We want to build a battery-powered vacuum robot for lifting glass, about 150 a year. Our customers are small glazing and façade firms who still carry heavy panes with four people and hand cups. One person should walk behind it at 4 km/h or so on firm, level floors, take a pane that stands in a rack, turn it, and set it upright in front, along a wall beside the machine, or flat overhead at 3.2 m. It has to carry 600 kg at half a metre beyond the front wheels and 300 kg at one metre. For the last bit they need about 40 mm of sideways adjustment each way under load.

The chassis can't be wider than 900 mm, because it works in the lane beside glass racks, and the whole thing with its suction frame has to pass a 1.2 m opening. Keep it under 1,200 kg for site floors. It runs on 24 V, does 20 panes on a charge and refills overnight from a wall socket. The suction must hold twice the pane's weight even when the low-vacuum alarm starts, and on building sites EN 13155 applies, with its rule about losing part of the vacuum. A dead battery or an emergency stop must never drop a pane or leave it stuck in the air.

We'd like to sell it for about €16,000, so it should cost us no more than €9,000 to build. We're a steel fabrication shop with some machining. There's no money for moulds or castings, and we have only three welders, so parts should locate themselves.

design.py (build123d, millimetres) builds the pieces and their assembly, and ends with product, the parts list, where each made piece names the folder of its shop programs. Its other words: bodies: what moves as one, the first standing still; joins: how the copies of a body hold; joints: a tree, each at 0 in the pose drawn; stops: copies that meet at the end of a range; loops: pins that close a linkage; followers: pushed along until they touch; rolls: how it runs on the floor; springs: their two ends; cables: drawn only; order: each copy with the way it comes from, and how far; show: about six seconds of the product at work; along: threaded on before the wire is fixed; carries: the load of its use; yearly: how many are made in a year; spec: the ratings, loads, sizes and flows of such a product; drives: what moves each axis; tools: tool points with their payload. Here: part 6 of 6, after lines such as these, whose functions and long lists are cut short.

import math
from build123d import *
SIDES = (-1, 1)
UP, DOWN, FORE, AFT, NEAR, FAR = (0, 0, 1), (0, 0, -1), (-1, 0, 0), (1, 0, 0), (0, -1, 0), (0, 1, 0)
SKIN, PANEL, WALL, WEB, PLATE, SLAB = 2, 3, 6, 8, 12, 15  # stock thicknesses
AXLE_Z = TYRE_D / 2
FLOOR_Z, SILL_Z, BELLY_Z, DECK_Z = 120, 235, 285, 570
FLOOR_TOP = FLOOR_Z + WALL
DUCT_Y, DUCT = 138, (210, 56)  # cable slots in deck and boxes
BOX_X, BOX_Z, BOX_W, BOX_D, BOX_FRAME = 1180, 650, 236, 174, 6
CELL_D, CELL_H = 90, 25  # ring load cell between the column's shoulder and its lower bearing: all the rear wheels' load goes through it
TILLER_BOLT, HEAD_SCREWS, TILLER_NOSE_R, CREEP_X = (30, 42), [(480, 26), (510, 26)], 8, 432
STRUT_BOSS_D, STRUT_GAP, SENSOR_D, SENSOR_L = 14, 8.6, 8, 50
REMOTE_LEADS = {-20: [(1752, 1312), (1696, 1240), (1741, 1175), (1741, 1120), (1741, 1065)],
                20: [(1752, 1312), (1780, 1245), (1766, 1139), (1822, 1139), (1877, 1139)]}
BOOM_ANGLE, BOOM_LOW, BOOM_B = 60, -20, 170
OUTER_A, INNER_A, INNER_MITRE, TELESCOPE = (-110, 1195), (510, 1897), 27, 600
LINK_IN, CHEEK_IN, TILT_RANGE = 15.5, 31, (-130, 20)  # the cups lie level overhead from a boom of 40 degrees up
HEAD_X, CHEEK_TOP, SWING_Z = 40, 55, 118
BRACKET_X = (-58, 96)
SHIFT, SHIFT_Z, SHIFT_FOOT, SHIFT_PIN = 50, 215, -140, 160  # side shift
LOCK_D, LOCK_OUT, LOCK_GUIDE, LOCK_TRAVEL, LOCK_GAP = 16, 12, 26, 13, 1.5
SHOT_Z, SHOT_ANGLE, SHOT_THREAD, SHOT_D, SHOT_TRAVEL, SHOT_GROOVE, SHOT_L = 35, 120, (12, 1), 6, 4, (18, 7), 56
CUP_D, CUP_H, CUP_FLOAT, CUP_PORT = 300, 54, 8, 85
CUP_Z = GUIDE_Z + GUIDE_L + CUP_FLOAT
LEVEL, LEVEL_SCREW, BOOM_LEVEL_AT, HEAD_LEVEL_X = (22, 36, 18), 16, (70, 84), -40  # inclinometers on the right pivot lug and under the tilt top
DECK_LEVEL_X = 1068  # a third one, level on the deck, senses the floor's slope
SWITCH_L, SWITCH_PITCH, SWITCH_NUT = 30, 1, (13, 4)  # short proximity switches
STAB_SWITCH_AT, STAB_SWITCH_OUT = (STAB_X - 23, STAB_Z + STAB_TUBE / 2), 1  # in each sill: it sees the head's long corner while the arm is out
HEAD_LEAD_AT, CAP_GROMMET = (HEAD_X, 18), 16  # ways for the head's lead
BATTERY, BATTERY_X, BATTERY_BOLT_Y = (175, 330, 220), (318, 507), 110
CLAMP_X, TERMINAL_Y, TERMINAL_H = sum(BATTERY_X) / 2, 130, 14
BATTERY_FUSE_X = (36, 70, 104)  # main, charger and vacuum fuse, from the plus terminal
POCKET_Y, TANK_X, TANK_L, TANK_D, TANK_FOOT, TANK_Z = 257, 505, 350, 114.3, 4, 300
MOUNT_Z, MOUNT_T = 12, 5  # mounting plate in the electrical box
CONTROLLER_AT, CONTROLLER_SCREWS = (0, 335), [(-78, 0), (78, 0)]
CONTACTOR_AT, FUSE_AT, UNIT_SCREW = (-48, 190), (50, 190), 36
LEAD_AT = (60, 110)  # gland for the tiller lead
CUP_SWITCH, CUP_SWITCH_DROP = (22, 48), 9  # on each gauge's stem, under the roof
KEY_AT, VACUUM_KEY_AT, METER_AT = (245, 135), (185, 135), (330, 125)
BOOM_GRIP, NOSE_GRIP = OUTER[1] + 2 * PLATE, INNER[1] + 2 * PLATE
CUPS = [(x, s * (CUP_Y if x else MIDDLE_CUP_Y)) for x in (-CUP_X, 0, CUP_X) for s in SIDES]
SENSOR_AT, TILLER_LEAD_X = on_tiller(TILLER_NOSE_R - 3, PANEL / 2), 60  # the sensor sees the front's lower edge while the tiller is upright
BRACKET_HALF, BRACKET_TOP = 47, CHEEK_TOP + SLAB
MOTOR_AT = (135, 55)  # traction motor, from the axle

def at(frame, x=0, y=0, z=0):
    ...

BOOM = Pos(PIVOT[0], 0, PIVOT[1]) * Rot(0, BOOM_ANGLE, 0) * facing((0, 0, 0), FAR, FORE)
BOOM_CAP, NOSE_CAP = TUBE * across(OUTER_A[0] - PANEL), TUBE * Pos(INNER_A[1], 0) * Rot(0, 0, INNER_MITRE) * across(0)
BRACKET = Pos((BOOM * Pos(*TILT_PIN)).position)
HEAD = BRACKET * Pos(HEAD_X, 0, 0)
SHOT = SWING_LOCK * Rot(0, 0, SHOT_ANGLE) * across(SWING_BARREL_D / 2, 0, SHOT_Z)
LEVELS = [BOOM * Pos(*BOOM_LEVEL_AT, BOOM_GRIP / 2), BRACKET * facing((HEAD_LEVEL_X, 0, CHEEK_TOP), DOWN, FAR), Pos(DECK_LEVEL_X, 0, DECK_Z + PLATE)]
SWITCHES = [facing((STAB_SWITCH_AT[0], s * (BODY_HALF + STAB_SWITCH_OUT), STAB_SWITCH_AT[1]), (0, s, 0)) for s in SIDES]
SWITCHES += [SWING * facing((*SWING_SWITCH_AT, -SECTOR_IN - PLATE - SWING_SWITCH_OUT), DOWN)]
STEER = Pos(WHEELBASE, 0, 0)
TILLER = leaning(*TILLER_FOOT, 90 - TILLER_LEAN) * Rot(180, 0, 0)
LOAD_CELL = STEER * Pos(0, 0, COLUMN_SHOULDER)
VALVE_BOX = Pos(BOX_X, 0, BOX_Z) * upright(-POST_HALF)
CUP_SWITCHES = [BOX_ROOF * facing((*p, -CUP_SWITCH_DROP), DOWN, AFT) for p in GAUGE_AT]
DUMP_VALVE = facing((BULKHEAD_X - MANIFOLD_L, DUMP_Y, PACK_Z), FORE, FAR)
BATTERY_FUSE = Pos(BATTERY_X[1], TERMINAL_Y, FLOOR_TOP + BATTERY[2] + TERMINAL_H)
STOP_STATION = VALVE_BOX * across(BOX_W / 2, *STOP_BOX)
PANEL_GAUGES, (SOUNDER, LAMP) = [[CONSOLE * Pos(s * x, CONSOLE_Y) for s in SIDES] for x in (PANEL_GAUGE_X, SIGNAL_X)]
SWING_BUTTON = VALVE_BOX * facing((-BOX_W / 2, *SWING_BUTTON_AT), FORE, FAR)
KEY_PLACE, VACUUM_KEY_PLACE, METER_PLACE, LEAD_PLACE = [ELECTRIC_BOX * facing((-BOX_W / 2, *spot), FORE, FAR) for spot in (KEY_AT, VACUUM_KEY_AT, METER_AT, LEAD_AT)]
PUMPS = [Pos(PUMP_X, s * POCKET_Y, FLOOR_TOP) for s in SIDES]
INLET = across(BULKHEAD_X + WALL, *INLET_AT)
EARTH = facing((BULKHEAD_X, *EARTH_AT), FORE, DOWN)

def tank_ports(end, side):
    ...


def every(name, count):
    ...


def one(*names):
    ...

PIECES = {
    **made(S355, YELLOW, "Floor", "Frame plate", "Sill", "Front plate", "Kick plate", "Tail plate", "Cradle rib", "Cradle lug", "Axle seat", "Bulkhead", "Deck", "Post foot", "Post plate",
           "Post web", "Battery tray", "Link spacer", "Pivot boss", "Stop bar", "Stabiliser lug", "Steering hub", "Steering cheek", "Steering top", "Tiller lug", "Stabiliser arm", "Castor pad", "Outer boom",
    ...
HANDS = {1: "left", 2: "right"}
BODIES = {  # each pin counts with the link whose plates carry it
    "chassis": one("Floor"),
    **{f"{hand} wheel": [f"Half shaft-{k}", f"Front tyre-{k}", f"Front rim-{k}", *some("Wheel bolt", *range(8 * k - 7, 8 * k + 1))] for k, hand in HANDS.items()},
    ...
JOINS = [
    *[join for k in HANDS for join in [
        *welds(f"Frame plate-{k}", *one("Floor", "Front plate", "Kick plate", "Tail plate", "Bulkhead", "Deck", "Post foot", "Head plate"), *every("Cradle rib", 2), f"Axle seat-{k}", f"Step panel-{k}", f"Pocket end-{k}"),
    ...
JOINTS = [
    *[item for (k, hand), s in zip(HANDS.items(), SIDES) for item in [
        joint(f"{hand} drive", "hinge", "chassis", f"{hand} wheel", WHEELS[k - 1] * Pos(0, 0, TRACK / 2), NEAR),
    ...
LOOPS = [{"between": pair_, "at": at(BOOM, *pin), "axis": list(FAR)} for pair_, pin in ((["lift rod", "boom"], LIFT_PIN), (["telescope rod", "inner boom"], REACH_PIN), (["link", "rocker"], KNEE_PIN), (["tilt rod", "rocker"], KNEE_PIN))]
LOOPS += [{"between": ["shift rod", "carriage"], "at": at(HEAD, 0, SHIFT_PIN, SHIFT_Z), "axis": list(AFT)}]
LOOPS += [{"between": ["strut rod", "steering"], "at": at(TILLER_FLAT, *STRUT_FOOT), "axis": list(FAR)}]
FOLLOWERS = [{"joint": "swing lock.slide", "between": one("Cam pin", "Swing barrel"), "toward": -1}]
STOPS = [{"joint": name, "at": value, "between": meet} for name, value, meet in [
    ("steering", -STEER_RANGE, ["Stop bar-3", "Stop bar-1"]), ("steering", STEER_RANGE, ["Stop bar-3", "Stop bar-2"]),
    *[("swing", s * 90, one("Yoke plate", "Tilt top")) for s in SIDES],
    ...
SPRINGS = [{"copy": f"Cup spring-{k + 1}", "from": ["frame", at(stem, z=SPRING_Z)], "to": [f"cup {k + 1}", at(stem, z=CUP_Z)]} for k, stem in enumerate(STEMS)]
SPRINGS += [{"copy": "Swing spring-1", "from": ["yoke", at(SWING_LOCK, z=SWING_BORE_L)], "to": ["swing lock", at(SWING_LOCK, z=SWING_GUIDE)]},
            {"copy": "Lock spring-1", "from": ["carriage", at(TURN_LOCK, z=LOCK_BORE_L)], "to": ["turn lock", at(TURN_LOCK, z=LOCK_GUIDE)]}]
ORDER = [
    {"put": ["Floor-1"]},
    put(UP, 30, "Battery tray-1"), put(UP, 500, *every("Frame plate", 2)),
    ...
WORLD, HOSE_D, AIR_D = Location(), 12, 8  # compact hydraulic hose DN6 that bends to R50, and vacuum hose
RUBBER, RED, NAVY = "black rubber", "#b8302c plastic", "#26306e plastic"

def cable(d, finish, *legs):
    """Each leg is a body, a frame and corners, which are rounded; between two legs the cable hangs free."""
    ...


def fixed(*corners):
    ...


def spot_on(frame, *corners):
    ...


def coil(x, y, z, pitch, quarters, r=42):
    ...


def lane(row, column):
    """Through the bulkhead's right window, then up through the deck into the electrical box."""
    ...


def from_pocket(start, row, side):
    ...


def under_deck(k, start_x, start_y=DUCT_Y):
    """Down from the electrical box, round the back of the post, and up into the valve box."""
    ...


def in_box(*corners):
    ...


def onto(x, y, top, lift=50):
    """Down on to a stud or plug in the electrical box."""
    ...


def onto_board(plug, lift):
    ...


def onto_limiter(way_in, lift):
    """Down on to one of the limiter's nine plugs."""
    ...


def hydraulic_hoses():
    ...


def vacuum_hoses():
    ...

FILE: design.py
def leads():
    top = FLOOR_TOP + BATTERY[2] + TERMINAL_H
    minus, stud = (BATTERY_X[0], TERMINAL_Y, top), MOUNT_Z + MOUNT_T + 12
    plus, charge, vacuum_plus = spot_on(BATTERY_FUSE, (BATTERY_FUSE_X[0], 0, 38), (BATTERY_FUSE_X[1], 6.5, 32), (BATTERY_FUSE_X[2], 0, 38))
    fuse, contactor = [[(x + s * gap, y, stud + h) for s in SIDES] for (x, y), gap, h in ((FUSE_AT, 16, 30), (CONTACTOR_AT, 14, 60))]
    controller = [(x, CONTROLLER_AT[1] - 40, stud + 56) for x in (-51, -17, 17, 51)]  # B+, M1, M2, B-
    plug = [(x, CONTROLLER_AT[1] + 30, stud + 44) for x in (-24, -12, 0, 12)]
    coil_tab, blade = (CONTACTOR_AT[0], CONTACTOR_AT[1] + 20, stud + 48), [(FUSE_AT[0] + x, FUSE_AT[1] + 9, stud + 18) for x in (-7, 0, 7)]
    shank = HEAD_SCREWS[0][0] - 14
    key, vacuum_key, stop = (40 - BOX_W / 2, *KEY_AT), (40 - BOX_W / 2, *VACUUM_KEY_AT), at(STOP_STATION)

    def from_front(start, y, row):
        return [start, (*start[:2], 400), (400, y, lane(row, 1)[0][2]), (640, y, lane(row, 1)[0][2]), (770, *lane(row, 1)[0][1:]), *lane(row, 1)[1:]]

    def from_battery(post, column):
        return [post, (*post[:2], lane(0, column)[0][2]), (post[0] + 120, *lane(0, column)[0][1:]), *lane(0, column)[1:]]

    return [
        cable(10, RUBBER, fixed(*[(x, -TERMINAL_Y, z) for x, z in zip(sorted(BATTERY_X * 2), (top, top + 60, top + 60, top))])),
        cable(10, RED, fixed(*from_battery(plus, 0), *in_box((80, 110, 110)), *onto(*fuse[1], 52))),
        cable(10, RED, fixed(*onto(*fuse[0], 70)[::-1], *onto(*contactor[1], 52))),
        cable(10, RED, fixed(*onto(*contactor[0], 38)[::-1], *onto(*controller[0], 36))),
        cable(10, RUBBER, fixed(*from_battery(minus, 2), *in_box((88, 110, 136)), *onto(*controller[3], 42))),
        *[cable(10, RUBBER, fixed(*from_front((MOTOR_AT[0] + s * 14, 60 + 14 * s, AXLE_Z + MOTOR_AT[1] + 82), 74 + 14 * s, 1 + k), *in_box((50 - 20 * k, 130, 124)), *onto(*controller[2 - k], 32))) for k, s in enumerate(SIDES)],
        cable(6, RUBBER, fixed(*from_front((MOTOR_AT[0], 145, AXLE_Z + MOTOR_AT[1] + 52), 104, 3), *in_box((-6, 92, 164)), *onto(*plug[3], 94))),
        cable(10, RED, fixed((958, 98, 610), (958, DUCT_Y + 6, 610), (958, DUCT_Y, 514), *lane(0, 1)[1:], *in_box((56, 90, 130)), *onto(contactor[0][0], contactor[0][1] - 4, contactor[0][2], 34))),
        cable(10, RUBBER, fixed((minus[0], TERMINAL_Y - 10, top - 6), (minus[0], -60, top - 6), (minus[0] + 60, -60, 440), (700, -60, 640), (850, -60, 640), (916, -39, 640))),
        *[cable(5, colour, fixed((x, 125, 165), (x, 170, 165), (x, 170, end[2]), (end[0], 170, end[2]), end)) for x, end, colour in ((870, charge, RED), (850, (minus[0], TERMINAL_Y + 10, top - 6), RUBBER))],
        cable(3, "#7aa82c plastic", fixed(*spot_on(INLET, (0, -7, -26), (0, -7, -52)), *spot_on(EARTH, (50, 0, 30), (50, 0, 2.2), (18, 0, 2.2)))),
        cable(7, RUBBER, fixed(at(INLET, z=-26), at(INLET, z=-116), (920, 172, 600), (920, 172, 165), (920, 125, 165))),
        cable(5, RUBBER, fixed(*spot_on(VALVE_BOX, (-38, 205, 76), (-38, 100, 76)), (1142, -DUCT_Y, 690), (1142, -DUCT_Y, 522), (875, -DUCT_Y, 522), (875, -80, 690), (875, 76, 690), (958, 76, 690), (958, 76, 638))),
        cable(5, RUBBER, fixed(*spot_on(VALVE_BOX, (48, 205, 76), (48, 100, 76)), (1228, -DUCT_Y, 690), (1228, -DUCT_Y, 535), (1325, -DUCT_Y, 535), (1325, 126, 535), (1214, 126, 535), (1214, 126, 690), *onto_board("spools", 46))),
        cable(5, RUBBER, ("steering", LOAD_CELL, [(0, CELL_D / 2 + 10, CELL_H / 2), (0, 120, CELL_H / 2), (0, 130, -70)]),  # with a slack loop for the steering
              fixed((1400, 140, 360), (1226, 150, 360), (1226, 150, 690), *onto_limiter(3, 60))),
        cable(5, RUBBER, fixed(*onto_board("overload", 68)[::-1], *onto_limiter(2, 44))),
        cable(4, RUBBER, fixed(*onto_board("lamp", 70)[::-1], *onto_limiter(5, 40))),
        cable(4, RUBBER, fixed(*onto_limiter(6, 56)[::-1], *onto(plug[3][0] + 12, *plug[3][1:], 40))),
        *[cable(3, RUBBER, fixed(*spot_on(SWITCHES[k], (0, 0, -SWITCH_L), (0, 0, -SWITCH_L - 36)), (STAB_SWITCH_AT[0], s * POCKET_Y, 232), (430, s * POCKET_Y, 232), (600, s * POCKET_Y, 200),
                                 *from_pocket((770, s * POCKET_Y, 200), 3.5, s / 2), *onto_limiter(7 + k, 76))) for k, s in enumerate(SIDES)],
        cable(4, RUBBER, fixed(*onto_limiter(0, 90)[::-1], *under_deck(2, 1256), *spot_on(VALVE_BOX, (10, 170, 76), (10, 205, 76)))),
        cable(4, RUBBER, fixed(*onto_limiter(1, 98)[::-1], *under_deck(3, 1262), *spot_on(SWING_BUTTON, (0, 0, -70), (0, 0, -22)))),
        cable(6, RUBBER, fixed(*onto_limiter(4, 110)[::-1], (1272, DUCT_Y, 690), (1272, DUCT_Y, 632), (1336, 122, 632), (1336, 126, 1066), (1216, 108, 1140), (1206, 100, 1196)),
              ("boom", BOOM, [(24, 4, 100), (BOOM_LEVEL_AT[0], 20, BOOM_GRIP / 2 + 9), at(BOOM.inverse() * LEVELS[0], 0, -LEVEL[1] / 2, 9)])),
        cable(4, RUBBER, fixed((1304, 130, 632), (1280, 70, 634), (DECK_LEVEL_X, 70, 634), (DECK_LEVEL_X, 70, DECK_Z + PLATE + 9), at(LEVELS[2], 0, LEVEL[1] / 2, 9))),  # teed off it, to the slope sensor
        cable(6, RUBBER, ("boom", BOOM, [at(BOOM.inverse() * LEVELS[0], 0, LEVEL[1] / 2, 9), (BOOM_LEVEL_AT[0], 128, BOOM_GRIP / 2 + 6), (OUTER_A[0] - 36, 128, BOOM_GRIP / 2 + 6), (OUTER_A[0] - 36, BOOM_B, 0), (OUTER_A[0] + 60, BOOM_B, 0)]),
              ("inner boom", BOOM, [(600, BOOM_B, 0), (660, BOOM_B, 0), *[(a, b, w) for b, w, a in coil(BOOM_B, 0, 700, 150, 28, 36)], *spot_on(BOOM.inverse() * NOSE_CAP, (0, 0, -50), (0, 0, 36)),  # a spiral lead inside the booms, drawn out
                                    (2010, 150, 0), (2075, 50, 0)]),
              ("bracket", BRACKET, [(-45, -20, -50), (-78, -14, 0), (-84, 0, CHEEK_TOP - 9), (HEAD_LEVEL_X - LEVEL[1] / 2, 0, CHEEK_TOP - 9)])),
        cable(3, RUBBER, ("bracket", BRACKET, [(HEAD_LEVEL_X + LEVEL[1] / 2, 6, CHEEK_TOP - 12), (*HEAD_LEAD_AT, CHEEK_TOP - 12), (*HEAD_LEAD_AT, BRACKET_TOP + 12), (HEAD_X + 8, 44, BRACKET_TOP + 26),
                                               (HEAD_X + 10, 44, SWING_Z + 40), *spot_on(BRACKET.inverse() * SWITCHES[2], (0, 0, -SWITCH_L - 12), (0, 0, -SWITCH_L))])),
        cable(4, RUBBER, ("bracket", BRACKET, [(HEAD_LEVEL_X + LEVEL[1] / 2, 0, CHEEK_TOP - 7), (BRACKET_X[1] + 16, 0, CHEEK_TOP - 7), (BRACKET_X[1] + 16, 0, BRACKET_TOP + 12), (BRACKET_X[1] + 16, 22, BRACKET_TOP + 16)]),
              ("yoke", SHOT, [(-36, 34, SHOT_L - 10), (0, 34, SHOT_L - 10), (0, 12.5, SHOT_L - 10)])),
        cable(5, RUBBER, fixed(*spot_on(DUMP_VALVE, (18, 0, 34), (40, 0, 34)), (861, *lane(2, 0)[0][1:]), *lane(2, 0)[1:], *onto_board("dump", 36))),
        cable(5, RED, fixed(vacuum_plus, (*vacuum_plus[:2], lane(2, 2)[0][2]), (700, *lane(2, 2)[0][1:]), *lane(2, 2)[1:], *in_box((40, 120, 146), (-30, vacuum_key[1], vacuum_key[2] + 6), (*vacuum_key[:2], vacuum_key[2] + 6)))),
        *[cable(4, RUBBER, fixed(*spot_on(switch, (0, 7, CUP_SWITCH[1]), (0, 7, CUP_SWITCH[1] + 20)), *in_box((26 * s, 250, 116)), *onto_board(f"cup {k + 1}", 90))) for (k, switch), s in zip(enumerate(CUP_SWITCHES), SIDES)],
        cable(4, RUBBER, fixed(*in_box((key[0], key[1] - 6, key[2]), (-60, key[1] - 6, key[2]), (-60, 200, 112)), *onto_board("control", 80))),
        cable(5, RUBBER, fixed(*in_box((controller[3][0], controller[3][1] - 6, stud + 50), (controller[3][0], 262, stud + 50), (82, 215, stud + 46), (66, 166, stud + 46)), *onto(FUSE_AT[0], FUSE_AT[1] - 9, stud + 18, 28))),
        cable(8, RUBBER, ("tiller", TILLER, [(shank, 20, 22), (400, 20, 22), (340, 0, 13), (120, 0, 13), (50, 0, 24)]), ("steering", STEER, [(TILLER_LEAD_X, 0, 745), (TILLER_LEAD_X, 0, 700), (-45, 0, 700)]),
              fixed((1390, 70, 706), at(LEAD_PLACE, z=90), *in_box((-65, *LEAD_AT), (-73, 130, 160)), *onto(*plug[2], 88))),
        cable(3, RUBBER, ("tiller", TILLER, [(CREEP_X, 0, 22), (CREEP_X, 0, 36), (shank, 0, 36)])),
        cable(3, RUBBER, ("steering", STEER, [(SENSOR_AT[0], 0, SENSOR_AT[1] - SENSOR_L), (SENSOR_AT[0], 0, 706), (-45, 0, 706)]),
              fixed((1390, 70, 712), at(LEAD_PLACE, 4, z=90), *in_box((-65, LEAD_AT[0] + 4, LEAD_AT[1]), (-78, 130, 160)), *onto(plug[2][0], plug[2][1] - 8, plug[2][2], 88))),
        cable(6, RUBBER, fixed(stop, (1262, *stop[1:]), (1262, -DUCT_Y, 680), (1262, -DUCT_Y, 604), (1320, -70, 602), (1320, 70, 602), (1205, DUCT_Y, 602), *in_box((-25, 20, 105), (-70, 150, 140)), *onto(*coil_tab, 36))),
        cable(5, RUBBER, fixed(*onto(*blade[0], 110)[::-1], *in_box((-30, *KEY_AT), key))),
        cable(5, RUBBER, fixed(*in_box((key[0], key[1] + 6, key[2]), (-51, key[1] + 6, key[2]), (-78, 296, 100)), *onto(*plug[0], 30))),
        cable(5, RUBBER, fixed(*onto(coil_tab[0] + 12, *coil_tab[1:], 30)[::-1], *in_box((-34, 300, 106)), *onto(*plug[1], 34))),
        cable(4, RUBBER, fixed(*onto(*blade[1], 60)[::-1], *in_box((34, 270, 110), (0, METER_AT[0], METER_AT[1]), (36 - BOX_W / 2, *METER_AT)))),
        cable(4, RUBBER, fixed(*onto(*blade[2], 40)[::-1], *onto_board("supply", 58))),
        cable(5, RED, fixed(*in_box((vacuum_key[0], vacuum_key[1] - 6, vacuum_key[2]), (-16, vacuum_key[1] - 6, vacuum_key[2])), *onto_board("supply", 60))),
        cable(4, RUBBER, fixed(*onto_board("lamp", 130)[::-1], *under_deck(4, 1267), *spot_on(SOUNDER, (0, 0, -76), (0, 0, -36)))),
        cable(4, RUBBER, fixed(*spot_on(SOUNDER, (0, 6, -36), (0, 6, -56), (20, 26, -56)), *spot_on(LAMP, (-20, 26, -56), (0, 6, -56), (0, 6, -36)))),
        *[cable(6, RUBBER, fixed(*from_pocket(start, row, s), *onto_board(f"{name} {k + 1}", 44 + 22 * k))) for k, s in enumerate(SIDES)
          for name, row, start in (("pump", 1, at(PUMPS[k], 40, 0, 75)), ("switch", 3, at(tank_ports(1, 1)[k], 0, 22, 54)))],
        *[cable(d, RUBBER, ("tiller", WORLD, [(x, y, z) for x, z in corners])) for y, lead in REMOTE_LEADS.items() for d, corners in ((13, lead[:-1]), (24, lead[-2:]))],
    ]


# Rails: two 12 V 100 Ah batteries in series give 24 V. Three fuses sit on the plus terminal: 250 A for the machine, 30 A for the charger, 10 A for the vacuum.
#   Mains, 230 V 2.5 A: inlet to charger by a three-core lead; the inlet's earth also goes to its own screw in the bulkhead.
#   Power, 24 V 200 A, 35 mm2: battery fuse, the fuse block's 200 A link, contactor, then the traction controller (78 A, 175 A for a start) and the power pack (122 A).
#     Traction motor: the controller's M1 and M2. Spring brake and speed sensor: its plug, by a five-core lead.
#     Pump motor: the start relay, which the hand valve's spool switches close.
#   Control, 24 V 10 A fuse: first key switch, then the controller and the vacuum board's control plug; battery meter on the 2 A fuse.
#     Tiller head, creep button and remote plugs: the lead through the tiller. The tiller switch, on its own lead, brakes the machine while the tiller is upright, unless the creep button is held.
#     The contactor's coil hangs on the controller's output through the stop button, which so cuts both motors and lets the brake close.
#     Dump valve, 0.85 A: without current it sends all the pump's oil back to the tank. The board feeds it from the spool switches through two contacts in series:
#       the load limiter's, bridged only while the lift and tilt spools are centred and the telescope's doesn't extend;
#       and the vacuum relay, bridged only while no spool raises or extends. So an overloaded machine can only retract and shift, and one with a poor vacuum can still set its pane down.
#     The hand pump on the post feeds in after the dump and check valves, and lowers a pane with no current at all.
#     Load limiter, 0.6 A from the board's overload plug. On leads of their own it reads the load cell, both stabiliser switches, the spool switches, the swing button and the alarm lamp's line;
#       one CANopen lead, a spiral inside the booms, reaches both inclinometers, and the head's takes the swing switch and the shot bolt (0.33 A) with its switch. A branch reaches the slope sensor on the deck. A broken lead counts as a trip.
#       Past the set slope it opens its dump contact while a spool raises or extends, and works sounder and red lamp over the lamp's line.
#       It trips under 180 kg on the rear wheels; with the head swung aside under 340 kg, as swinging 600 kg back to the front takes 155 kg off them.
#       With the head swung aside, the boom rises past 15 degrees only while both stabilisers are out; above that height the shot bolt also needs them out.
#       The swing button draws the shot bolt only while the swing pin is within 2 degrees of upright; until the bolt is home again, the limiter counts that as a trip.
#       Its lead to the controller stops the drive at a trip, and holds it to 1 km/h and 0.3 m/s2 with the boom above 15 degrees, the head swung aside, or a vacuum or slope alarm.
#   Vacuum, 24 V 10 A: its own lead from the battery to the second key switch and the board, so that neither a stop nor a blown drive fuse drops the pane.
#     The board drives each pump (2.5 A, 4 A fuse) from its tank's vacuum switch. Cup switches and all four gauges read the release manifolds, through the sense tubes.
#     Each cup has a flow valve there, which shuts on a torn hose or a lifted lip, and a check valve holds the manifold if its supply hose tears.
#     The vacuum relay pulls in only if both circuits grip (green lamp) or both are vented. Dropped out, it works buzzer, sounder and red lamp from whichever rail is still alive; lamp and sounder stand by the levers.
#   Control and vacuum return through the fuse block's minus bus to the controller's B- stud.
#   Plugs at the board, by series and ways: JST VH pumps 2, supply 3; JST XA tank switches 2, cup switches 3 and 4, lamp 5; Micro-Fit 3.0 control 2, dump valve 3, spools 4, overload 5.
CABLES = [*hydraulic_hoses(), *vacuum_hoses(), *leads()]

product = {
    "name": "Electric vacuum glass lifting robot, 600 kg",
    "yearly": 150,
    "pieces": PIECES,
    "bodies": BODIES,
    "joins": JOINS,
    "joints": JOINTS,
    "loops": LOOPS,

    "followers": FOLLOWERS,
    "stops": STOPS,
    "springs": SPRINGS,
    "cables": CABLES,
    "order": ORDER,
    "rolls": {"along": list(FORE), "wheels": [[f"{hand} {name}", f"{tyre}-{k}"] for name, tyre in (("drive", "Front tyre"), ("rear wheel", "Rear tyre")) for k, hand in HANDS.items()]},
    "drives": [
        *[{"joint": f"{hand} drive", "by": ["Transaxle-1", f"Half shaft-{k}"], "rated": 98, "peak": 220, "speed": 396, "brake": True} for k, hand in HANDS.items()],
        {"joint": "lift", "by": one("Lift barrel", "Lift rod"), "rated": 21700, "peak": 26000, "speed": 3.6, "brake": True},
        {"joint": "telescope", "by": one("Telescope barrel", "Telescope rod"), "rated": 29400, "peak": 35300, "speed": 46, "brake": True},
        {"joint": "tilt", "by": one("Tilt barrel", "Tilt rod"), "rated": 4380, "peak": 5250, "speed": 9, "brake": True},  # 47 kN of pull on 93 mm; at the range's ends 55 mm give 2,590 against 2,510 asked; its regulator is set to 3.6 l/min
        {"joint": "side shift", "by": one("Shift barrel", "Shift rod"), "rated": 11400, "peak": 13700, "speed": 15},  # its regulator is set to 1.1 l/min
    ],
    # an upright pane hangs by friction: at the alarm's -66 kPa six cups hold twice 600 kg on dry glass only, and five, after one flow valve has shut, 1.5 times;
    # one circuit alone holds twice 290 kg, which is the rating where each circuit must have a factor of 2;
    # a pane that is swung alongside is carried above the front tyres
    "tools": [{"on": "Frame hub-1", "at": at(HEAD, z=CUP_Z + CUP_H), "payload_kg": 600}],
    "carries": [{"on": every("Cup plate", len(CUPS)), "newtons": 5890}],
    "show": [
        {"move": {"telescope": -TELESCOPE, "tilt": -40, "lift": -50, "tiller": 35}, "seconds": 1.6},
        {"move": {"roll": 600, "telescope": -300}, "seconds": 1.2},
        {"move": {"turn lock": LOCK_TRAVEL, "shot bolt": SHOT_TRAVEL}, "seconds": 0.2},
        {"move": {"swing lock.turn": 180}, "seconds": 0.3},
        {"move": {"rotation": 90, "side shift": SHIFT, "steering": 45}, "seconds": 1.2},
        {"move": {"swing": 45, "side shift": -SHIFT}, "seconds": 0.8},
        {"move": {"swing": 0, "side shift": 0, "steering": 0, "rotation": 0}, "seconds": 1},
        {"move": {"swing lock.turn": 0}, "seconds": 0.3},
        {"move": {"turn lock": 0, "shot bolt": 0}, "seconds": 0.2},
        {"move": {"lift": -TILT_RANGE[1], "tilt": TILT_RANGE[1], "telescope": -TELESCOPE, "tiller": 0}, "seconds": 1.2},
        {"move": {"lift": 0, "tilt": 0, "telescope": 0}, "seconds": 1},
    ],
    "spec": {"grams": 960000, "volts": 24},
}
